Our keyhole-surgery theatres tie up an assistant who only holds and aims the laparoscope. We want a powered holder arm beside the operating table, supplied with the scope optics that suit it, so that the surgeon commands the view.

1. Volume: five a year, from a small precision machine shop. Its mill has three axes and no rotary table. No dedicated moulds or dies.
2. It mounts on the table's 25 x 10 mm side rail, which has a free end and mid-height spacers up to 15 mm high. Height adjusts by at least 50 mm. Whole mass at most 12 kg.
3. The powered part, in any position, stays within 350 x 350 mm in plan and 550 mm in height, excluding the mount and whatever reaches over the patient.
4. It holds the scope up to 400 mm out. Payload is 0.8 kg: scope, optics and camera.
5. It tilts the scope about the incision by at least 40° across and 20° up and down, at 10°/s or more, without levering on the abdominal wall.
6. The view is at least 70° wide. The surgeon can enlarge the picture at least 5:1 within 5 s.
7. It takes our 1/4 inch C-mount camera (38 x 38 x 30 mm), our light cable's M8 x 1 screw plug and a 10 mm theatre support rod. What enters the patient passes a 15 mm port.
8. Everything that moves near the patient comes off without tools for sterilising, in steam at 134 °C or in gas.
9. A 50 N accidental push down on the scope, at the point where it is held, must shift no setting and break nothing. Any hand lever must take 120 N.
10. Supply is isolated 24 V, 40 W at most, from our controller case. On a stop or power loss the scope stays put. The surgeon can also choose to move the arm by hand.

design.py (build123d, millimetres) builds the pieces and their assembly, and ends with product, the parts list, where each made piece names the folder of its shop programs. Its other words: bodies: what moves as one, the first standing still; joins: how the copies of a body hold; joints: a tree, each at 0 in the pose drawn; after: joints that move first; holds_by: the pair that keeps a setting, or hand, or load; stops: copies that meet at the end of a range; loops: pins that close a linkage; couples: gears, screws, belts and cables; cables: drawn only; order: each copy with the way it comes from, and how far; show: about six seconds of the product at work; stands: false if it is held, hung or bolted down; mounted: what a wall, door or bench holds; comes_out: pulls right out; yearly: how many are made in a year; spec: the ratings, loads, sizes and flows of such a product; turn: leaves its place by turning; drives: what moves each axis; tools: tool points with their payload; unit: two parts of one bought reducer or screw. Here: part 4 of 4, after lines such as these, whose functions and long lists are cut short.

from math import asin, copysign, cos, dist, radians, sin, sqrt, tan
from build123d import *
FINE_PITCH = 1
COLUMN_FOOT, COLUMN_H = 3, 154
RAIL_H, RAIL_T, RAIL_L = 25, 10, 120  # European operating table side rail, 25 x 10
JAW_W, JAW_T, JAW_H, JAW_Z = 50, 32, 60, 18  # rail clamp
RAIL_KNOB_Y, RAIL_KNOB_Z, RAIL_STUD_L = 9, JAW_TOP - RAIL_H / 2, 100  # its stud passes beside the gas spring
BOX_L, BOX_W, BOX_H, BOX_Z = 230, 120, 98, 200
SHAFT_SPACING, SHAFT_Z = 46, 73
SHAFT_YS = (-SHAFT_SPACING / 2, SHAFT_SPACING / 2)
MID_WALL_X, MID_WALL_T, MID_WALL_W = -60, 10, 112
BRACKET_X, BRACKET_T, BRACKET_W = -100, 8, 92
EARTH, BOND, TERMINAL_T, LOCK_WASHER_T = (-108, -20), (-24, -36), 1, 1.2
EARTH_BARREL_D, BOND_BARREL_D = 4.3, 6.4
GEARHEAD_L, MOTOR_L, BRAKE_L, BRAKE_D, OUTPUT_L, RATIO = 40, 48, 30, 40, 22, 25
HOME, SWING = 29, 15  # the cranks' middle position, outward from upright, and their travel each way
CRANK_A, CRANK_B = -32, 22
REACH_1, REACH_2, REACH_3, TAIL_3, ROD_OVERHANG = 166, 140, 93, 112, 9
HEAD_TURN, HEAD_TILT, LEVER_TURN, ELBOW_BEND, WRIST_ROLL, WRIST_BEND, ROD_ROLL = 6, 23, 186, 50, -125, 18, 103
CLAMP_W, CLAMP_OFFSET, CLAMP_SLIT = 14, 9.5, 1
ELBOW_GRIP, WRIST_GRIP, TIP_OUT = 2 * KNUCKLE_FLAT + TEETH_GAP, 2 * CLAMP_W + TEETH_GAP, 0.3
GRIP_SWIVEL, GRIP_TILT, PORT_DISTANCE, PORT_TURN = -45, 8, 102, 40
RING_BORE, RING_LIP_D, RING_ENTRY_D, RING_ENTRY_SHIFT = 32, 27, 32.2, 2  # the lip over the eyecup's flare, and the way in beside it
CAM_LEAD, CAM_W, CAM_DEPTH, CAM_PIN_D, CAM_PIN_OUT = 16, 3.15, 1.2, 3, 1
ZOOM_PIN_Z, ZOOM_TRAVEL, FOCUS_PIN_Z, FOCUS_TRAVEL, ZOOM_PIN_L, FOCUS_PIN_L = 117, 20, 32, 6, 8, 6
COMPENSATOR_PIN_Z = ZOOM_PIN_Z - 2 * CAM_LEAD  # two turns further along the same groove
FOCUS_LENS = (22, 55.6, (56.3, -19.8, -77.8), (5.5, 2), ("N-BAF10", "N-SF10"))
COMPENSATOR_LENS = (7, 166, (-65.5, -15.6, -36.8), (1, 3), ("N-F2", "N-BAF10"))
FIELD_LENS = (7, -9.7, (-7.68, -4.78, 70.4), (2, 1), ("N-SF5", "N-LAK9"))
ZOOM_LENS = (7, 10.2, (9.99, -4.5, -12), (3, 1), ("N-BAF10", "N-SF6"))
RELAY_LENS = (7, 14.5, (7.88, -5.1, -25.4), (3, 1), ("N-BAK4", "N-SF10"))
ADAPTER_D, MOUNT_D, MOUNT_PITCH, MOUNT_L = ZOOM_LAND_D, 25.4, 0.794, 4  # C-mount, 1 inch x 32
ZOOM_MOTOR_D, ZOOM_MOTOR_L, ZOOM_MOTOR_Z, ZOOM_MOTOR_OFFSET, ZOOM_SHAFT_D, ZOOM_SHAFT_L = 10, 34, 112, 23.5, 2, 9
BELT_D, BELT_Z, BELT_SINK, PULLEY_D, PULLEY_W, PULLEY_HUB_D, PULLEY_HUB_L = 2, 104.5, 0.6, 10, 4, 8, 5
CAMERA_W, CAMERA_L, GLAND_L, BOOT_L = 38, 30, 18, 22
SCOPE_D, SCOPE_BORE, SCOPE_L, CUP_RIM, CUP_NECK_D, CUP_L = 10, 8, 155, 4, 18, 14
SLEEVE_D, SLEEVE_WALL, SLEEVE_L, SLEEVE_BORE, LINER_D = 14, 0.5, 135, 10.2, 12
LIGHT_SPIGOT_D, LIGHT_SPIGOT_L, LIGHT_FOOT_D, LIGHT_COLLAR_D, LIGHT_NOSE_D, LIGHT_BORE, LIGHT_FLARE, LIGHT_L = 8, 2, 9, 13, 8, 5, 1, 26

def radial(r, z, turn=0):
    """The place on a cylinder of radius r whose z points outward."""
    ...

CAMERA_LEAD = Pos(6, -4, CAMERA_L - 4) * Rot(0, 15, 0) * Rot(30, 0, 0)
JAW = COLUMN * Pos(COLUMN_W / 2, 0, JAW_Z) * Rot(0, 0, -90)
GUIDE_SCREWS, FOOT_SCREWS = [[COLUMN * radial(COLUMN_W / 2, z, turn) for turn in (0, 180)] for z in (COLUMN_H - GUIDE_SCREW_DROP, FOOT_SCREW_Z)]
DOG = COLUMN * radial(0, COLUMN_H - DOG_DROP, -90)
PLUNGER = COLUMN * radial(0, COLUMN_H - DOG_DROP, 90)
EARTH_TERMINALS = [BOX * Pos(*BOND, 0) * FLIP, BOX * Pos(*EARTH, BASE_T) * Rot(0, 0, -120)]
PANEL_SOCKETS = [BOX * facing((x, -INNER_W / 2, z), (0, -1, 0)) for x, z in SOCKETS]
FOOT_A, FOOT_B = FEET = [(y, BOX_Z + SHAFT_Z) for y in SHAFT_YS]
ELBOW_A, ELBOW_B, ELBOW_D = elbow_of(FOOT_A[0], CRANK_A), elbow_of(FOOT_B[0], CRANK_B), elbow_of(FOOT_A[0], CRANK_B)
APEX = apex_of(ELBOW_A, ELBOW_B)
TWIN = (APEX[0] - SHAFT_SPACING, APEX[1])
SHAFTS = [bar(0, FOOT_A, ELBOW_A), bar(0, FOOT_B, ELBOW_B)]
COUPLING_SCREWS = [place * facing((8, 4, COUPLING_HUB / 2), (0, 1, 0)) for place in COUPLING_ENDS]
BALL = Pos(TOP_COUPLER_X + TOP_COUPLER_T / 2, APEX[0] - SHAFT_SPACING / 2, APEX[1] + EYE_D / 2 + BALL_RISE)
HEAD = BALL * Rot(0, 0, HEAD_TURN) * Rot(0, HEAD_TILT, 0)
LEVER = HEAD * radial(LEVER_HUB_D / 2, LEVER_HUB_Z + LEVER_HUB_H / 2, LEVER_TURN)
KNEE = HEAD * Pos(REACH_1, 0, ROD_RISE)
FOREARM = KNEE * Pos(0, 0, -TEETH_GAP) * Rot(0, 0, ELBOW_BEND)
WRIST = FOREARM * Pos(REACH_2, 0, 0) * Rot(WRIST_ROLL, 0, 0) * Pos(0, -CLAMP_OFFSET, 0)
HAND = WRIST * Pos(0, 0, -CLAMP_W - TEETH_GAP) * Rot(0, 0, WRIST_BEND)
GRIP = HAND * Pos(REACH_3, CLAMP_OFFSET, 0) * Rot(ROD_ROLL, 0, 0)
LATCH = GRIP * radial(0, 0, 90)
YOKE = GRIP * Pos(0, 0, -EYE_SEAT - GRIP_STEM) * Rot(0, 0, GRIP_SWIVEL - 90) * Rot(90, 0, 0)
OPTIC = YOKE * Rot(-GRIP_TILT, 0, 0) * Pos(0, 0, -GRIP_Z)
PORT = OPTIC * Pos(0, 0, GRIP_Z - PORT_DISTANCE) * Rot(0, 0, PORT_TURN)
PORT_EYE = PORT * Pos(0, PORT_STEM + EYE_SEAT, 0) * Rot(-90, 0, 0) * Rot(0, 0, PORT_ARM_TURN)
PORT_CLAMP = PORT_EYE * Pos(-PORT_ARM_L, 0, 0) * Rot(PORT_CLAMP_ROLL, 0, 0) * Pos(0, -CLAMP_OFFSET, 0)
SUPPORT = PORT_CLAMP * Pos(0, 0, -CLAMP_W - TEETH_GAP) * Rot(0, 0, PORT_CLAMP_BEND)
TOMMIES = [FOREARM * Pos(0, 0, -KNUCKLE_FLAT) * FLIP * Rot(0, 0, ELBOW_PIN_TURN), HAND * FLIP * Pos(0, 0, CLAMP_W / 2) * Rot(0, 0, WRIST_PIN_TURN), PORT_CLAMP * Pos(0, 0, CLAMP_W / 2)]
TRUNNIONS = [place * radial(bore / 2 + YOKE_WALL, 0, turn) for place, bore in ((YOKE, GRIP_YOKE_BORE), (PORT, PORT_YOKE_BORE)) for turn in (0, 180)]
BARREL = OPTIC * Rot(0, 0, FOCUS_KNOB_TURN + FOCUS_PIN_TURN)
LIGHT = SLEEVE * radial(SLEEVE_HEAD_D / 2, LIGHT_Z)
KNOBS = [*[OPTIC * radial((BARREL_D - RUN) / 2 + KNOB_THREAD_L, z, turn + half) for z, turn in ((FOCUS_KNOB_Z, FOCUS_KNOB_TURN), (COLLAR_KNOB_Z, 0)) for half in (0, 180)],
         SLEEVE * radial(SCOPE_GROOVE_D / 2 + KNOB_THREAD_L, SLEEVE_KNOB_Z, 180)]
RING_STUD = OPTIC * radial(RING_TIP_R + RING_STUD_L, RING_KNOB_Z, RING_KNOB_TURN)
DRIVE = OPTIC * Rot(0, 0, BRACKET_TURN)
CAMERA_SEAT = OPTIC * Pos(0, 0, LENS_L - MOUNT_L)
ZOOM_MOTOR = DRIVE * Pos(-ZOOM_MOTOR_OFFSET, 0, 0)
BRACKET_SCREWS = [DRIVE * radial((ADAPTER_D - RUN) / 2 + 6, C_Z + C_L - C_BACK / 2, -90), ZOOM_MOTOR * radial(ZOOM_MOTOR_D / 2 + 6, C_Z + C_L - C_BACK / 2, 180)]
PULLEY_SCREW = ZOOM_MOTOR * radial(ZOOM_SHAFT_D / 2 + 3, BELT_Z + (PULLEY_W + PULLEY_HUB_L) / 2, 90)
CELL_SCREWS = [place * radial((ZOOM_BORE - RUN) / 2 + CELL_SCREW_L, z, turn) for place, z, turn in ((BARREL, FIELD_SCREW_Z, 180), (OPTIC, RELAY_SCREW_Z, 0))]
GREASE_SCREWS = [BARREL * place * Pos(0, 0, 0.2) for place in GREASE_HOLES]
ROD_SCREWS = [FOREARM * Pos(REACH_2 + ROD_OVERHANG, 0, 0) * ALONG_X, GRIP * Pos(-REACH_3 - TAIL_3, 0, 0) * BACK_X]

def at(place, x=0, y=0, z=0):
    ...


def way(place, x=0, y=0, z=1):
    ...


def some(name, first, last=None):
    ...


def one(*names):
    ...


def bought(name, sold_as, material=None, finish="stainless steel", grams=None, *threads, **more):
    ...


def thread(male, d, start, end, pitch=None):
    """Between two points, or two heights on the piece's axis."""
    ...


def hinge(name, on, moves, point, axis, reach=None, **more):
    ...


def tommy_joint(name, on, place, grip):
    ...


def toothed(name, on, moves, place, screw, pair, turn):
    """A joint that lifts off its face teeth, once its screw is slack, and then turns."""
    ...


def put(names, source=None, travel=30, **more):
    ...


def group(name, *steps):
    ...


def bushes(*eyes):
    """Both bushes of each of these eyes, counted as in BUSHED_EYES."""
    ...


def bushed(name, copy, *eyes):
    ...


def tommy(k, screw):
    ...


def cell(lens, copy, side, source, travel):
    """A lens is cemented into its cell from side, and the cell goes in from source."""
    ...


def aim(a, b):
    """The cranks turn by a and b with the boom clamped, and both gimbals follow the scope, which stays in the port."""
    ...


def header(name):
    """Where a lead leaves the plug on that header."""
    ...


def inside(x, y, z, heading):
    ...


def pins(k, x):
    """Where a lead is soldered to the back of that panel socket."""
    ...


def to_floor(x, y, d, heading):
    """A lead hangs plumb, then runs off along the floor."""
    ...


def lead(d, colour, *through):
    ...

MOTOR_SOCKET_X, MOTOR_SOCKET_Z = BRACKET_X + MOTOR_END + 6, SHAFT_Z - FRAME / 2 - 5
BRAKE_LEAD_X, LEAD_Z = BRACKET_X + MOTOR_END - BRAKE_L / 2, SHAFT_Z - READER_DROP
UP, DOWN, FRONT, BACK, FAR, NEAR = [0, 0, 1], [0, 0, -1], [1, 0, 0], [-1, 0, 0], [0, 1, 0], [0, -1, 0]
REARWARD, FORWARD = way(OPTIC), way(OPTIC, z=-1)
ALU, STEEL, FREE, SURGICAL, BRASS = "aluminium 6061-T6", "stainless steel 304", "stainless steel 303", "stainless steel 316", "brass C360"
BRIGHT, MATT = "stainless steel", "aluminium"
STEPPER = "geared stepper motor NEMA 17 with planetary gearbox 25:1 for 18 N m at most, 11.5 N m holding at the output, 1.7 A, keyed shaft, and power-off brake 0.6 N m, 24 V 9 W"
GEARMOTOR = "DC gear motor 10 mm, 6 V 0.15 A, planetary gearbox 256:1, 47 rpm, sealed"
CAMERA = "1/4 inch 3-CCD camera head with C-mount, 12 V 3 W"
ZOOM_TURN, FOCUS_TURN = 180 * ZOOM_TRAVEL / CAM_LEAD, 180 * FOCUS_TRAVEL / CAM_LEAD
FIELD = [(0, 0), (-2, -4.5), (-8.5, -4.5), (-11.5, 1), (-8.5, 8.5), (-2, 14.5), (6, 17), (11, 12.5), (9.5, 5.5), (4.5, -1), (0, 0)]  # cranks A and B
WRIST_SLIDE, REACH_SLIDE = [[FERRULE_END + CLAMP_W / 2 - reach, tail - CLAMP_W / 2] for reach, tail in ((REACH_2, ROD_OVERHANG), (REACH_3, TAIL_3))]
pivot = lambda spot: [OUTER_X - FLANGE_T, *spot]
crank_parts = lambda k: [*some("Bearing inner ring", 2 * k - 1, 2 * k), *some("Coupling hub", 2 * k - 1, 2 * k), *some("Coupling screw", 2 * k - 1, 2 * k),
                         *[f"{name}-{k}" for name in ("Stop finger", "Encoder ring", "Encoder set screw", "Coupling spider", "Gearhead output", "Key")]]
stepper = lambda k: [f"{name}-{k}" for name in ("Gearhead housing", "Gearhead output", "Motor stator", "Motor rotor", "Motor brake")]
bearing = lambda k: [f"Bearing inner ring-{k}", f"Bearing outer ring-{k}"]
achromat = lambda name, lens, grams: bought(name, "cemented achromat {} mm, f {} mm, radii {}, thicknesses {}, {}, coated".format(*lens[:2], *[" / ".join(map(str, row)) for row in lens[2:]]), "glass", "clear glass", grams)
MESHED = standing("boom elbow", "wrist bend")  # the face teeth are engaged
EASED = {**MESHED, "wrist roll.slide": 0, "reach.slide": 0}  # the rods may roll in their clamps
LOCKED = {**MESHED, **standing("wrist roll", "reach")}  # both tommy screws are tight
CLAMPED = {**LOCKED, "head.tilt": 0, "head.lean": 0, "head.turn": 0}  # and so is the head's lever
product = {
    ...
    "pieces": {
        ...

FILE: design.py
        **bought("Gearhead output", STEPPER, "steel C45", "ground steel", 120), **bought("Motor stator", STEPPER, "laminated steel", "black paint", 280),
        **bought("Motor rotor", STEPPER, "laminated steel", "ground steel", 85), **bought("Motor brake", STEPPER, "mild steel S235", "zinc steel", 200),
        **bought("Motor socket", "GX aviation connector, 16 mm panel socket, 8 pins, 125 V, 5 A", "zinc", "nickel", 12, thread(True, 16, 0, 11.5, 1)),
        **bought("Signal socket", "GX aviation connector, 16 mm panel socket, 7 pins, 125 V, 5 A", "zinc", "nickel", 12, thread(True, 16, 0, 11.5, 1)),
        **bought("Supply socket", "GX aviation connector, 16 mm panel socket, 5 pins, 125 V, 5 A", "zinc", "nickel", 12, thread(True, 16, 0, 11.5, 1)),
        **bought("Socket nut", "panel nut M16 x 1 for GX16", "brass", "nickel", 1.4, thread(False, 16, 0, 2, 1)),
        **bought("Cable plug", "GX aviation plug GX16 with long cable clamp, 7 mm cable, 5 A", "zinc", "nickel", 28, thread(False, 16, 4.5, 11.5, 1)),
        **bought("Bond terminal", "crimp ring terminal M5, 4-6 mm2", "copper", "tin", 1.8), **bought("Earth terminal", "crimp ring terminal M5, 0.5-1.5 mm2", "copper", "tin", 0.8),
        **bought("Zoom motor", GEARMOTOR, STEEL, BRIGHT, 15), **bought("Zoom motor shaft", GEARMOTOR, STEEL, "ground steel", 0.4),
        **bought("Zoom belt", "round drive belt 2 mm, endless, 107 long, EPDM 70 Shore A", "rubber EPDM", "black rubber", 0.42),
        **bought("Camera head", CAMERA, ALU, "#2b2b26 paint", 85, thread(False, MOUNT_D, 0, MOUNT_L + 2, MOUNT_PITCH)), **bought("Camera gland", CAMERA, "brass", "nickel", 6),
        **bought("Camera boot", CAMERA, "rubber EPDM", "black rubber", 1.3),
        **achromat("Focus lens", FOCUS_LENS, 9), **achromat("Compensator lens", COMPENSATOR_LENS, 0.53), **achromat("Field lens", FIELD_LENS, 0.42),
        **achromat("Zoom lens", ZOOM_LENS, 0.5), **achromat("Relay lens", RELAY_LENS, 0.42), **bought("Lens window", "flat glass window 25 x 1.5, coated", "glass", "clear glass", 1.9),
        **bought("Scope lens", "plano-concave sapphire lens 8.6 mm, f -6 mm, with a metallised edge for soldering", "glass", "clear glass", 0.44),
        **bought("Scope window", "flat sapphire window 9 x 2, with a metallised edge for soldering", "glass", "clear glass", 0.5),
        **bought("Fibre bundle", "hank of loose glass light fibres, 50 um, 14 mm2, 190 long", "glass", "white glass", 6.7, flexible=True),
        **bought("Gas seal", "ORING 10x1.5", "rubber EPDM", "black rubber", 0.08), **bought("Light plug", "screw plug of a fibre light cable, M8 x 1", STEEL, BRIGHT, 12, thread(False, LIGHT_NOSE_D, 17, LIGHT_L, FINE_PITCH)),
        **bought("Table rail", "operating table side rail 25 x 10", STEEL, BRIGHT, 235), **bought("Support rod", "theatre support rod 10 mm", STEEL, BRIGHT, 74),
    },
    "bodies": {
        "frame": ["Base plate-1"],
        "crank A": [*one("Shaft A", "Crank A", "Flat thumb screw"), "Short pivot pin-2", *crank_parts(1)],
        "crank B": [*one("Shaft B", "Crank B", "High thumb screw"), *bushes(0), *crank_parts(2)],
        "rotor A": ["Motor rotor-1"], "rotor B": ["Motor rotor-2"],
        "idler D": ["Idler bar-1", *bushes(1, 2)],
        "link C": ["Upper bar-1", *bushes(3, 4)], "link E": ["Upper bar-2", *bushes(5, 6)], "link F": ["Upper bar-3", *bushes(7, 8)],
        "elbow coupler": ["Elbow coupler-1", *some("Long pivot pin", 1, 2)],
        "top coupler": ["Top coupler-1", "Long pivot pin-3", "Short pivot pin-1", "Ball stud-1", "Stud pin-1"],
        "boom": [*one("Head block", "Pressure pad", "Head cap", "Clamp screw", "Clamp lever", "Lever ball", "First rod", "Tapped knuckle"), *some("Cap screw", 1, 4)],
        "elbow screw": one("Elbow screw", "Tommy pin"), "wrist screw": ["Wrist screw-1", "Tommy pin-2"],
        "forearm": one("Plain knuckle", "Second rod", "Rod screw"), "wrist": ["Tapped clamp-1"], "wrist clamp": ["Plain clamp-1"],
        "last rod": ["Third rod-1", "Rod screw-2", *one("Grip eye", "Latch body", "Latch pin"), *some("Swivel bush", 1, 2)],
        "grip yoke": ["Grip yoke-1", *some("Trunnion screw", 1, 2)],
        "scope": [*one("Lens barrel", "Grip collar", "Coupling ring", "Ring knob", "Camera adapter", "Zoom bracket", "Zoom motor", "Zoom belt", "Camera head", "Camera gland", "Camera boot", "Scope tube", "Scope hub", "Eyecup",
                       "Sleeve tube", "Sleeve head", "Sleeve cap", "Liner tube", "Fibre bundle", "Gas seal", "Light post", "Light plug", "Bracket set screw", "Motor set screw", "Scope lens", "Scope window",
                       "Lens window", "Field lens", "Relay lens"), *some("Fixed cell", 1, 2), *some("Cell screw", 1, 2), *some("Lock knob", 3, 5)],
        "zoom tube": one("Zoom tube", "Drip band"), "zoom pulley": one("Zoom pulley", "Zoom motor shaft", "Pulley set screw"),
        "compensator cell": one("Zoom cell", "Zoom pin", "Compensator lens"), "zoom cell": ["Zoom cell-2", "Zoom pin-2", "Zoom lens-1"],
        "focus tube": ["Focus tube-1", *some("Lock knob", 1, 2), *some("Grease screw", 1, 2)], "focus cell": one("Focus cell", "Focus pin", "Focus lens"),
        "port collar": ["Port collar-1"],
        "port yoke": ["Port yoke-1", "Swivel screw-1", *some("Trunnion screw", 3, 4)],
    },
    "joins": [
        # The bushes are sold oversize and drawn at the size of their seats; the stop pads and the drip band are rubber that is stretched on
        *[[name, "Base plate-1", "press"] for name in some("Wall dowel", 1, 6)],
        *[[name, "Front wall-1", "press"] for name in (*some("Stop pin", 1, 4), *some("Shaft seal", 1, 2))],
        *[[f"Stop pad-{k}", f"Stop pin-{k}", "press"] for k in range(1, 5)],
        *[[name, shaft_copy, "press"] for k, shaft_copy in ((1, "Shaft A-1"), (2, "Shaft B-1")) for name in (*some("Bearing inner ring", 2 * k - 1, 2 * k), f"Key-{k}")],
        *[[f"Coupling hub-{k}", name, "clamp"] for k, name in enumerate(("Gearhead output-1", "Shaft A-1", "Gearhead output-2", "Shaft B-1"), 1)],
        *[[name, copy, "press"] for copy, eyes in (("Crank B-1", [0]), ("Idler bar-1", [1, 2]), ("Upper bar-1", [3, 4]), ("Upper bar-2", [5, 6]), ("Upper bar-3", [7, 8])) for name in bushes(*eyes)],
        *[[name, eye, "press"] for eye, k in (("Grip eye-1", 1), ("Rod eye-1", 3)) for name in some("Swivel bush", k, k + 1)],
        *[[*pair, "press"] for pair in (one("Stud pin", "Top coupler"), one("Clamp lever", "Clamp screw"), one("First rod", "Head block"), one("First rod", "Tapped knuckle"), one("Second rod", "Plain knuckle"), one("Third rod", "Grip eye"),
                                         one("Port arm", "Rod eye"), one("Tommy pin", "Elbow screw"), ["Tommy pin-2", "Wrist screw-1"], ["Tommy pin-3", "Wrist screw-2"],
                                         one("Zoom pin", "Zoom cell"), ["Zoom pin-2", "Zoom cell-2"], one("Focus pin", "Focus cell"), one("Drip band", "Zoom tube"))],
        # gold-tin solder seals the scope; silver solder holds the light post, before the fibres go in
        *[[*pair, "solder"] for pair in (one("Scope lens", "Scope tube"), one("Scope tube", "Scope hub"), one("Scope window", "Scope hub"), one("Light post", "Sleeve head"))],
        *[[*pair, "clamp"] for pair in (["Plain clamp-2", "Port arm-1"], ["Tapped clamp-2", "Support rod-1"])],
        # retaining compound, optical cement and steam-proof epoxy
        *[[*pair, "glue"] for pair in (one("Stop finger", "Shaft A"), ["Stop finger-2", "Shaft B-1"], one("Lens window", "Lens barrel"), one("Focus lens", "Focus cell"), one("Compensator lens", "Zoom cell"),
                                        one("Field lens", "Fixed cell"), ["Zoom lens-1", "Zoom cell-2"], ["Relay lens-1", "Fixed cell-2"], one("Sleeve tube", "Sleeve head"),
                                        one("Sleeve cap", "Sleeve head"), one("Liner tube", "Sleeve cap"), *[one("Fibre bundle", name) for name in ("Light post", "Sleeve tube", "Liner tube")])],
        # steam-proof locker on every screw that an eye or collar turns on, in the seats of the pivot pins and the ball stud, and on the threads that are never undone
        *[[name, host, "glue"] for host, names in (("Elbow coupler-1", some("Long pivot pin", 1, 2)), ("Top coupler-1", ["Long pivot pin-3", "Short pivot pin-1", "Ball stud-1"]), ("Crank A-1", ["Short pivot pin-2"]),
                                                   ("Grip yoke-1", some("Trunnion screw", 1, 2)), ("Port yoke-1", [*some("Trunnion screw", 3, 4), "Swivel screw-1"]), ("Grip eye-1", ["Latch body-1"]), ("Second rod-1", ["Rod screw-1"]), ("Third rod-1", ["Rod screw-2"]),
                                                   ("Focus tube-1", some("Grease screw", 1, 2)), ("Eyecup-1", ["Scope hub-1"]), ("Post guide-1", ["Dog screw-1"])) for name in names],
    ],
    "joints": [
        # Padded pins end each crank's swing. Between them no link meets another, the linkage never straightens or folds, and with the boom as drawn neither gimbal reaches its end.
        hinge("crank A", "frame", "crank A", pivot(FOOT_A), BACK, [-HOME - SWING - CRANK_A, -HOME + SWING - CRANK_A], after=CLAMPED),
        hinge("crank B", "frame", "crank B", pivot(FOOT_B), BACK, [HOME - SWING - CRANK_B, HOME + SWING - CRANK_B], after=CLAMPED),
        hinge("rotor A", "frame", "rotor A", [BRACKET_X - GEARHEAD_L, *FOOT_A], BACK), hinge("rotor B", "frame", "rotor B", [BRACKET_X - GEARHEAD_L, *FOOT_B], BACK),
        hinge("idler foot", "crank A", "idler D", pivot(FOOT_A), BACK),
        hinge("elbow A", "crank A", "link C", pivot(ELBOW_A), BACK),
        hinge("elbow B", "crank B", "elbow coupler", pivot(ELBOW_B), BACK),
        hinge("elbow E", "elbow coupler", "link E", pivot(ELBOW_B), BACK),
        hinge("elbow F", "elbow coupler", "link F", pivot(ELBOW_D), BACK),
        hinge("apex", "link E", "top coupler", pivot(APEX), BACK),
        # Scope, boom and a 50 N knock ask 19.6 N m of the ball as drawn, and 25 at 400 mm of reach. 60 N on the lever press it with 5.1 kN between the pad's 60 degree cone and the
        # block's 24 degree one. With friction of 0.15 on thread and cones it then holds 28.6 N m about a level axis (26.6 to 30.5 at 0.2 to 0.1), and 38 with 80 N on the lever.
        {"name": "head", "type": "ball", "on": "top coupler", "moves": "boom", "at": at(BALL), "axis": UP, "range": {"tilt": [-8, 8], "lean": [-23, 17], "turn": [-60, 60]}, "holds_by": one("Pressure pad", "Ball stud")},
        # Elbow and wrist lock by face teeth, in steps of 10 and 18 degrees, so they cannot slip and turn their screws back. A thumb's 45 N on a tommy pin draws the screw with 1 kN, which keeps the elbow's teeth shut up to 7.8 N m and holds 3.9 N m of roll at the wrist.
        tommy_joint("elbow screw", "boom", TOMMIES[0], ELBOW_GRIP), tommy_joint("wrist screw", "wrist", TOMMIES[1], WRIST_GRIP),
        toothed("boom elbow", "boom", "forearm", KNEE, "elbow screw", one("Tapped knuckle", "Plain knuckle"), turn=[ELBOW_BEND - 100, ELBOW_BEND + 100]),
        {"name": "wrist roll", "type": "turn-slide", "on": "forearm", "moves": "wrist", "at": at(FOREARM, REACH_2), "axis": way(FOREARM, 1, 0, 0), "range": WRIST_SLIDE, "holds_by": one("Tapped clamp", "Second rod")},
        toothed("wrist bend", "wrist", "wrist clamp", WRIST, "wrist screw", one("Tapped clamp", "Plain clamp"), turn=[-180, 180]),
        {"name": "reach", "type": "turn-slide", "on": "wrist clamp", "moves": "last rod", "at": at(HAND, 0, CLAMP_OFFSET), "axis": way(HAND, 1, 0, 0), "range": REACH_SLIDE, "holds_by": one("Plain clamp", "Third rod")},
        # Both gimbals are free, and only the closed loop through the port holds them
        # By themselves the grip's collar tilts 34 degrees each way in its yoke and the port's 42, the grip swivels on past -45, and the collar turns all round on the sleeve.
        # Their ranges here cover what the cranks ask in every corner of their field
        hinge("grip swivel", "last rod", "grip yoke", at(GRIP), way(GRIP), [-45, 19], holds_by="load", after=LOCKED),
        hinge("grip tilt", "grip yoke", "scope", at(YOKE), way(YOKE, 1, 0, 0), [-21, GRIP_TILT + 34], holds_by="load", after=LOCKED),
        {"name": "port", "type": "turn-slide", "on": "scope", "moves": "port collar", "at": at(PORT), "axis": FORWARD, "range": {"slide": [-13, 90], "turn": [-15, 15]}, "comes_out": True, "holds_by": "load",
         "after": {**MESHED, "crank A": 0, "crank B": 0}},
        hinge("port swivel", "port collar", "port yoke", at(PORT), way(PORT, 1, 0, 0), [-27, 36], holds_by="load", after=EASED),
        hinge("zoom", "scope", "zoom tube", at(OPTIC, z=BELT_Z), REARWARD, [-ZOOM_TURN, ZOOM_TURN]),
        hinge("zoom motor", "scope", "zoom pulley", at(ZOOM_MOTOR, z=BELT_Z), REARWARD),
        *[{"name": f"{name} lens", "type": "slide", "on": "scope", "moves": f"{name} cell", "at": at(OPTIC, z=z), "axis": FORWARD, "range": [-ZOOM_TRAVEL / 2, ZOOM_TRAVEL / 2]}
          for name, z in (("compensator", COMPENSATOR_PIN_Z), ("zoom", ZOOM_PIN_Z))],
        hinge("focus", "scope", "focus tube", at(OPTIC, z=FOCUS_PIN_Z), REARWARD, [-FOCUS_TURN, FOCUS_TURN], holds_by=one("Lock knob", "Lens barrel")),
        {"name": "focus lens", "type": "slide", "on": "scope", "moves": "focus cell", "at": at(OPTIC, z=FOCUS_PIN_Z), "axis": FORWARD, "range": [-FOCUS_TRAVEL / 2, FOCUS_TRAVEL / 2]},
    ],
    "loops": [
        {"between": ["link C", "top coupler"], "at": pivot(APEX), "axis": BACK},
        {"between": ["idler D", "elbow coupler"], "at": pivot(ELBOW_D), "axis": BACK},
        {"between": ["link F", "top coupler"], "at": pivot(TWIN), "axis": BACK},
        *[{"between": ["port yoke", "frame"], "at": at(PORT_EYE, z=z), "axis": way(PORT_EYE)} for z in (-4.5, 4.5)],  # the port swivel's two bushes
    ],

    "couples": [
        *[{"follows": f"rotor {side}", "drive": f"crank {side}", "ratio": RATIO, "between": [f"Motor rotor-{k}", f"Gearhead output-{k}"], "unit": True} for k, side in ((1, "A"), (2, "B"))],
        {"follows": "zoom motor", "drive": "zoom", "between": one("Zoom pulley", "Zoom tube"), "belt": "Zoom belt-1"},
        *[{"follows": f"{name} lens", "drive": "zoom", "ratio": CAM_LEAD / 360, "between": [f"Zoom pin-{k}", "Zoom tube-1"]} for k, name in ((1, "compensator"), (2, "zoom"))],
        {"follows": "focus lens", "drive": "focus", "ratio": CAM_LEAD / 360, "between": one("Focus pin", "Focus tube")},
    ],
    "stops": [
        *[{"joint": f"{name} lens", "at": s * travel / 2, "between": [pin, "Lens barrel-1"]}
          for name, pin, travel in (("compensator", "Zoom pin-1", ZOOM_TRAVEL), ("zoom", "Zoom pin-2", ZOOM_TRAVEL), ("focus", "Focus pin-1", FOCUS_TRAVEL)) for s in (-1, 1)],
        *[{"joint": f"{name}.slide", "at": end, "between": [clamp, stop]} for name, ends, clamp, stops in (("wrist roll", WRIST_SLIDE, "Tapped clamp-1", one("Plain knuckle", "Rod screw")),
                                                                                                          ("reach", REACH_SLIDE, "Plain clamp-1", ["Grip eye-1", "Rod screw-2"])) for end, stop in zip(ends, stops)],
    ],
    # Half of the steppers' 0.55 N m, through 25:1 at 85%, gives 5.8 N m, and each brake holds 17.6; between the stops the weight asks 4.9 at most, and speeding up 0.5.
    # The zoom belt is stretched by a tenth, to 2.1 N a run, wedges in the pulley's V and slips at 0.049 N m. The tube runs on two lands 3.5 long, and drags 0.015 N m for each Pa s;
    # tubes, cams and cells take a light instrument grease of 1 Pa s at most. Lens, gimbal ring, motor and camera are sterilised in gas; a pull on the latch frees them from the arm, which is steamed.
    "drives": [
        *[{"joint": f"crank {side}", "by": [f"Motor stator-{k}", f"Motor rotor-{k}"], "rated": 5.5, "peak": 8, "speed": 20, "brake": True} for k, side in ((1, "A"), (2, "B"))],
        {"joint": "zoom", "by": one("Zoom motor", "Zoom motor shaft"), "rated": 0.04, "peak": 0.045, "speed": 110},
    ],
    "tools": [{"on": "Grip collar-1", "at": at(YOKE), "payload_kg": 0.8}],
    # The controller's case holds the isolated 24 V 6 A medical supply, two 2 A stepper drivers, the 6 V 0.5 A H-bridge of the zoom and the stop button. Its two contacts break
    # both poles of the brakes' own supply, with no transistor in that circuit; a timed safety relay cuts the drivers 0.3 s later, so the motors hold until the brakes have closed.
    # A mains monitor opens the same contacts while the supply still holds up. The encoders stay live. Rails and leads here:
    #   brakes, 24 V 0.75 A: stop contacts and brake relay > two pins of the supply socket (5 pins of 5 A) > board, fused 1 A > both coils (0.375 A each); a diode and a 33 V suppressor close them in 15 ms
    #   24 V 0.05 A: two more pins of the supply socket > board, fused > regulator
    #   5 V 0.5 A: the board's regulator > encoder readers A and B (0.1 A each)
    #   steppers A and B, 1.7 A a phase: drivers > motor socket (8 pins of 5 A) > one lead of 4 x 0.5 mm2 to each motor
    #   encoders' clock and data pairs and their ground: controller > signal socket (7 pins) > board; no plug fits another's socket
    #   zoom motor, 6 V 0.15 A: H-bridge > its own thin lead; camera, 12 V 0.25 A: camera controller > thick lead; light: lamp > fibre cable
    #   earth: supply socket > 1 mm2 > its own screw on the base plate; an equipotential lead of 4 mm2 leaves from a second one under the box
    # The box takes 38 W while it moves, a fifth of the time; at rest the brakes close and the drivers idle. The heat leaves through the motor bracket, base and hood.
    "cables": [
        lead(3.5, "grey", pins(0, -2), inside(-143, -33, 40, BACK), inside(-170, -23, 34, BACK), inside(MOTOR_SOCKET_X, SHAFT_YS[0], MOTOR_SOCKET_Z, UP)),
        lead(3.5, "grey", pins(0, 2), inside(-130, 0, 43, FAR), inside(-152, 23, 38, BACK), inside(-170, 23, 34, BACK), inside(MOTOR_SOCKET_X, SHAFT_YS[1], MOTOR_SOCKET_Z, UP)),
        lead(3.5, "black", pins(1, 0), inside(-167, -20, 41, FAR), header("link")),
        lead(3, "red", pins(2, -1.5), inside(-146, -30, 30, [0, 1, 1]), inside(-145, -17, 37, FAR), header("supply")),
        lead(2, "green", pins(2, 2), inside(-135, -38, 18, [1, 0, -0.5]), ["frame", at(EARTH_TERMINALS[1], 18, 0, EARTH_BARREL_D / 2), way(EARTH_TERMINALS[1], -1, 0, 0)]),
        *[lead(2, "blue", inside(BRAKE_LEAD_X, y, SHAFT_Z - BRAKE_D / 2, DOWN), header(f"brake {side}")) for side, y in zip("AB", SHAFT_YS)],
        *[lead(3, "black", inside(MID_WALL_X + MID_WALL_T - 4, y, LEAD_Z, BACK), inside(BRACKET_X + BRACKET_T, y, LEAD_Z, BACK), inside(BRACKET_X, y, LEAD_Z + 1, BACK), header(f"encoder {side}"))
          for side, y in zip("AB", SHAFT_YS)],
        *[lead(7, colour, ["frame", at(place, z=52), NEAR], ["frame", [*at(place, z=52 + out)[:2], at(place)[2] - out], DOWN], *to_floor(*at(place, z=52 + out)[:2], 7, NEAR))
          for place, out, colour in zip(PANEL_SOCKETS, (24, 24, 23), ("black", "black", "light grey"))],
        lead(6, "black", ["frame", at(EARTH_TERMINALS[0], 18, 0, BOND_BARREL_D / 2), BACK], ["frame", [-100, BOND[1], 140], [-0.5, 0, -1]], *to_floor(-122, BOND[1], 6, BACK)),
        lead(6, "black", ["scope", at(CAMERA_SEAT * CAMERA_LEAD, z=GLAND_L + BOOT_L), way(CAMERA_SEAT * CAMERA_LEAD)], ["frame", [82, 90, 390], [-0.15, 0, -1]], *to_floor(50, 100, 6, FAR)),
        lead(2, "black", ["scope", at(ZOOM_MOTOR, z=ZOOM_MOTOR_Z + ZOOM_MOTOR_L), REARWARD], ["scope", at(ZOOM_MOTOR, -8, -10, 168), way(DRIVE, 0, -1, 0)], ["frame", [100, 145, 290], [-0.55, 0, -1]], *to_floor(-5, 145, 2, BACK)),
        lead(8, "#6f7468", ["scope", at(LIGHT, z=34), way(LIGHT)], ["frame", [335, 12, 290], DOWN], *to_floor(330, 10, 8, NEAR)),
    ],
    "order": [
        put("Table rail-1"),
        group("stand", put("Column-1"), put("Nut plate-1", DOWN, JAW_Z + JAW_H), put("Rail clamp-1", way(JAW, 0, 1, 0)), put(some("Column bolt", 1, 4), way(JAW, 0, 1, 0), 40),
              put("Column foot-1", DOWN), *[put(f"Foot screw-{k}", way(place)) for k, place in enumerate(FOOT_SCREWS, 1)],
              put("Post guide-1", UP), *[put(f"Guide screw-{k}", way(place)) for k, place in enumerate(GUIDE_SCREWS, 1)]),
        put("@stand", way(JAW, 1, 0, 0), RAIL_L), put("Rail knob-1", way(JAW, 0, -1, 0), RAIL_STUD_L), put("Gas spring-1", UP, COLUMN_H),
        group("post", put("Post-1"), put("Post key-1", way(DOG), 10)), put("@post", UP, 90), put("Dog screw-1", way(DOG), 20),
        put("Plunger washer-1", way(PLUNGER)), put(one("Plunger body", "Plunger pin"), way(PLUNGER)),
        group("box",
              put("Base plate-1"), put(some("Wall dowel", 1, 6), UP, 16), put("Post socket-1", UP), put(some("Socket screw", 1, 4), DOWN),
              put(some("Standoff", 1, 4), UP), put("Interface board-1", UP), put(some("Board screw", 1, 4), UP),
              *[put(name, side) for k, terminal, side in ((1, "Bond", DOWN), (2, "Earth", UP)) for name in (f"{terminal} terminal-1", f"Lock washer-{k}", f"Earth screw-{k}")],
              group("shaft block",
                    put("Front wall-1"), put(some("Shaft seal", 1, 2), BACK), put(some("Stop pin", 1, 4), BACK), put(some("Stop pad", 1, 4), BACK),
                    *[step for k, side, turn in ((1, "A", -HOME), (2, "B", HOME)) for step in (
                        group(f"shaft {side}", put(f"Shaft {side}-1"), put(f"Stop finger-{k}", way(SHAFTS[k - 1] * radial(0, 0, turn), z=-1), 20), put(f"Encoder ring-{k}", BACK, 45), put(f"Encoder set screw-{k}", UP, 10),
                              put(bearing(2 * k - 1), FRONT, 70), put(bearing(2 * k), BACK)),
                        put(f"@shaft {side}", BACK, 70))],
                    group("bearing wall", put("Bearing wall-1"), put(some("Encoder reader", 1, 2), FRONT), put(some("Reader screw", 1, 4), BACK)),
                    put("@bearing wall", BACK), *[put(f"Key-{k}", way(place, -1, 0, 0), 6) for k, place in enumerate(SHAFTS, 1)],
                    *[put([*some("Coupling hub", 2 * k - 1, 2 * k), f"Coupling spider-{k}"], BACK) for k in (1, 2)],
                    group("drives", put("Motor bracket-1"), put(some("Grommet", 1, 2), BACK, 15), put(stepper(1), BACK), put(stepper(2), BACK), put(some("Drive screw", 1, 8), FRONT)),
                    put("@drives", BACK), *[put(f"Coupling screw-{k}", way(place), 15) for k, place in enumerate(COUPLING_SCREWS, 1)]),
              put("@shaft block", UP, 40), put("Rear wall-1", UP), put([*some("Wall screw", 1, 4), *some("Plate screw", 1, 4)], DOWN),
              group("sockets", put("Socket plate-1"), put(one("Motor socket", "Signal socket", "Supply socket"), FAR), put(some("Socket nut", 1, 3), NEAR)),
              put("@sockets", NEAR), put(some("Cover screw", 14, 15), NEAR),
              put("Hood-1", UP, BOX_H + 5), put(some("Cover screw", 6, 8), NEAR), put(some("Cover screw", 9, 11), FAR), put(some("Cover screw", 12, 13), UP),
              put("Front panel-1", FRONT, 50), put(some("Cover screw", 1, 5), FRONT)),
        put("@box", UP), put("Post knob-1", NEAR, 60), put(some("Cable plug", 1, 3), NEAR),
        group("linkage",
              put("Elbow coupler-1"), bushed("link E", "Upper bar-2", 5, 6), put("@link E", FRONT), bushed("link F", "Upper bar-3", 7, 8), put("@link F", FRONT),
              bushed("crank B", "Crank B-1", 0), put("@crank B", FRONT), bushed("idler", "Idler bar-1", 1, 2), put("@idler", FRONT), put(some("Long pivot pin", 1, 2), FRONT, 45),
              put("Top coupler-1", BACK), put("Short pivot pin-1", FRONT), bushed("link C", "Upper bar-1", 3, 4), put("@link C", FRONT), put("Long pivot pin-3", FRONT, 45),
              put("Crank A-1", BACK), put("Short pivot pin-2", FRONT)),
        put("@linkage", FRONT), put(one("Flat thumb screw", "High thumb screw"), FRONT),
        group("head", put("Head block-1"), put("First rod-1", way(HEAD, 1, 0, 0)), put("Tapped knuckle-1", way(HEAD, 1, 0, 0)),
              put("Ball stud-1", way(HEAD), 55, turn={"at": at(BALL), "axis": way(HEAD, 0, 1, 0), "angle": HEAD_TILT})),
        put("@head", UP), put("Stud pin-1", BACK), put("Pressure pad-1", way(HEAD)), put("Head cap-1", way(HEAD)), put(some("Cap screw", 1, 4), way(HEAD)),
        group("lever", put("Clamp screw-1"), put("Clamp lever-1", way(LEVER)), put("Lever ball-1", way(LEVER))), put("@lever", way(HEAD)),
        group("forearm", put("Second rod-1"), put("Plain knuckle-1", way(FOREARM, -1, 0, 0))), put("@forearm", way(KNEE, z=-1)),
        tommy(1, "Elbow screw-1"), put("@tommy screw 1", way(TOMMIES[0])),
        put("Tapped clamp-1", way(FOREARM, 1, 0, 0)), put("Rod screw-1", way(ROD_SCREWS[0]), 10), put("Plain clamp-1", way(TOMMIES[1])), tommy(2, "Wrist screw-1"), put("@tommy screw 2", way(TOMMIES[1]), 35),
        group("last rod", put("Third rod-1"), put("Grip eye-1", way(GRIP, 1, 0, 0)), put("Swivel bush-1", way(GRIP)), put("Swivel bush-2", way(GRIP, z=-1))),
        put("@last rod", way(GRIP, 1, 0, 0), TAIL_3 + 15), put("Rod screw-2", way(ROD_SCREWS[1]), 10),
        group("zoom lens",
              put("Lens barrel-1"),
              group("grip", put("Grip collar-1"), put("Grip yoke-1", way(YOKE)), *[put(f"Trunnion screw-{k}", way(TRUNNIONS[k - 1]), 10) for k in (1, 2)]),
              put("@grip", FORWARD, 60), *[put(f"Lock knob-{k}", way(KNOBS[k - 1]), 10) for k in (3, 4)],
              *cell("Focus lens", "Focus cell-1", FORWARD, FORWARD, 35), put("Focus pin-1", way(BARREL, 1, 0, 0), 10), put("Lens window-1", FORWARD),
              put("Focus tube-1", FORWARD, 36, lead=CAM_LEAD, at=at(OPTIC)), put("Coupling ring-1", FORWARD), *[put(f"Lock knob-{k}", way(KNOBS[k - 1]), 10) for k in (1, 2)],
              *[put(f"Grease screw-{k}", way(place), 5) for k, place in enumerate(GREASE_SCREWS, 1)],
              *cell("Compensator lens", "Zoom cell-1", FORWARD, REARWARD, 75), *cell("Field lens", "Fixed cell-1", REARWARD, REARWARD, 45), put("Cell screw-1", way(CELL_SCREWS[0]), 5),
              *cell("Zoom lens", "Zoom cell-2", REARWARD, REARWARD, 30), put(some("Zoom pin", 1, 2), way(BARREL, 1, 0, 0), 10),
              put("Zoom tube-1", REARWARD, 75, lead=CAM_LEAD, at=at(OPTIC)), put("Drip band-1", REARWARD, 60), put("Zoom belt-1", REARWARD, 40),
              group("zoom drive", put("Zoom bracket-1"), put("Camera adapter-1", REARWARD), *cell("Relay lens", "Fixed cell-2", REARWARD, REARWARD, 10), put("Cell screw-2", way(CELL_SCREWS[1]), 10),
                    put(one("Zoom motor", "Zoom motor shaft"), REARWARD, 45), put("Motor set screw-1", way(BRACKET_SCREWS[1]), 15),
                    put("Zoom pulley-1", FORWARD, 20), put("Pulley set screw-1", way(PULLEY_SCREW), 5)),
              put("@zoom drive", REARWARD, 50), put("Bracket set screw-1", way(BRACKET_SCREWS[0]), 15), put(one("Camera head", "Camera gland", "Camera boot"), REARWARD)),
        put("@zoom lens", way(GRIP, z=-1)), put(one("Latch body", "Latch pin"), way(LATCH), 10),
        group("short scope", put("Scope hub-1"), put("Scope tube-1", FORWARD), put("Scope window-1", REARWARD), put("Scope lens-1", FORWARD), put("Eyecup-1", REARWARD)),
        put("@short scope", path=[way(RING_STUD, z=RING_ENTRY_SHIFT), way(OPTIC, z=-30)]),
        put("Ring knob-1", way(RING_STUD)),
        group("sleeve", put("Sleeve head-1"), put("Light post-1", way(LIGHT)), put("Fibre bundle-1", in_place="threaded"),
              group("liner", put("Sleeve cap-1"), put("Gas seal-1", REARWARD), put("Liner tube-1", FORWARD)), put("@liner", REARWARD, SLEEVE_L), put("Sleeve tube-1", FORWARD, SLEEVE_L)),
        put("@sleeve", FORWARD, SCOPE_L), put("Lock knob-5", way(KNOBS[4]), 10), put("Light plug-1", way(LIGHT)),
        group("port holder", put("Port collar-1"), put("Port yoke-1", FORWARD), *[put(f"Trunnion screw-{k}", way(TRUNNIONS[k - 1]), 10) for k in (3, 4)],
              group("port arm", put("Rod eye-1"), put("Port arm-1", way(PORT_EYE, -1, 0, 0)), put("Swivel bush-3", way(PORT_EYE)), put("Swivel bush-4", way(PORT_EYE, z=-1))),
              put("@port arm", way(PORT_EYE)), put("Swivel screw-1", way(PORT_EYE)),
              put("Plain clamp-2", way(PORT_EYE, -1, 0, 0)), put("Tapped clamp-2", way(PORT_CLAMP, z=-1)), tommy(3, "Wrist screw-2"), put("@tommy screw 3", way(PORT_CLAMP), 35)),
        put("@port holder", FORWARD, 110), put("Support rod-1", way(SUPPORT, 1, 0, 0)),
    ],
    "show": [
        *[{"move": aim(a + (next_a - a) * k / 4, b + (next_b - b) * k / 4), "seconds": 0.12, "steady": True} for (a, b), (next_a, next_b) in zip(FIELD, FIELD[1:]) for k in (1, 2, 3, 4)],
        {"move": {"zoom": -ZOOM_TURN}, "seconds": 2.1},
    ],
    "stands": False,
    "mounted": ["Table rail-1", "Support rod-1"],  # both belong to the operating table; the arm that carries the rod is left out
    # The loads are a knock on the scope, a hand on the head's lever, and the most that weight and knock, or a stepper, put on a crank.
    "spec": {"grams": 9900, "volts": 24, "watts": 40,
             "loads": [{"on": "Grip collar-1", "newtons": 50, "way": DOWN, "at": at(YOKE)}, {"on": "Lever ball-1", "newtons": 120, "way": way(LEVER, 0, 1, 0)},
                       *[{"joint": f"crank {side}", "newton_metres": 15} for side in "AB"]]},
}
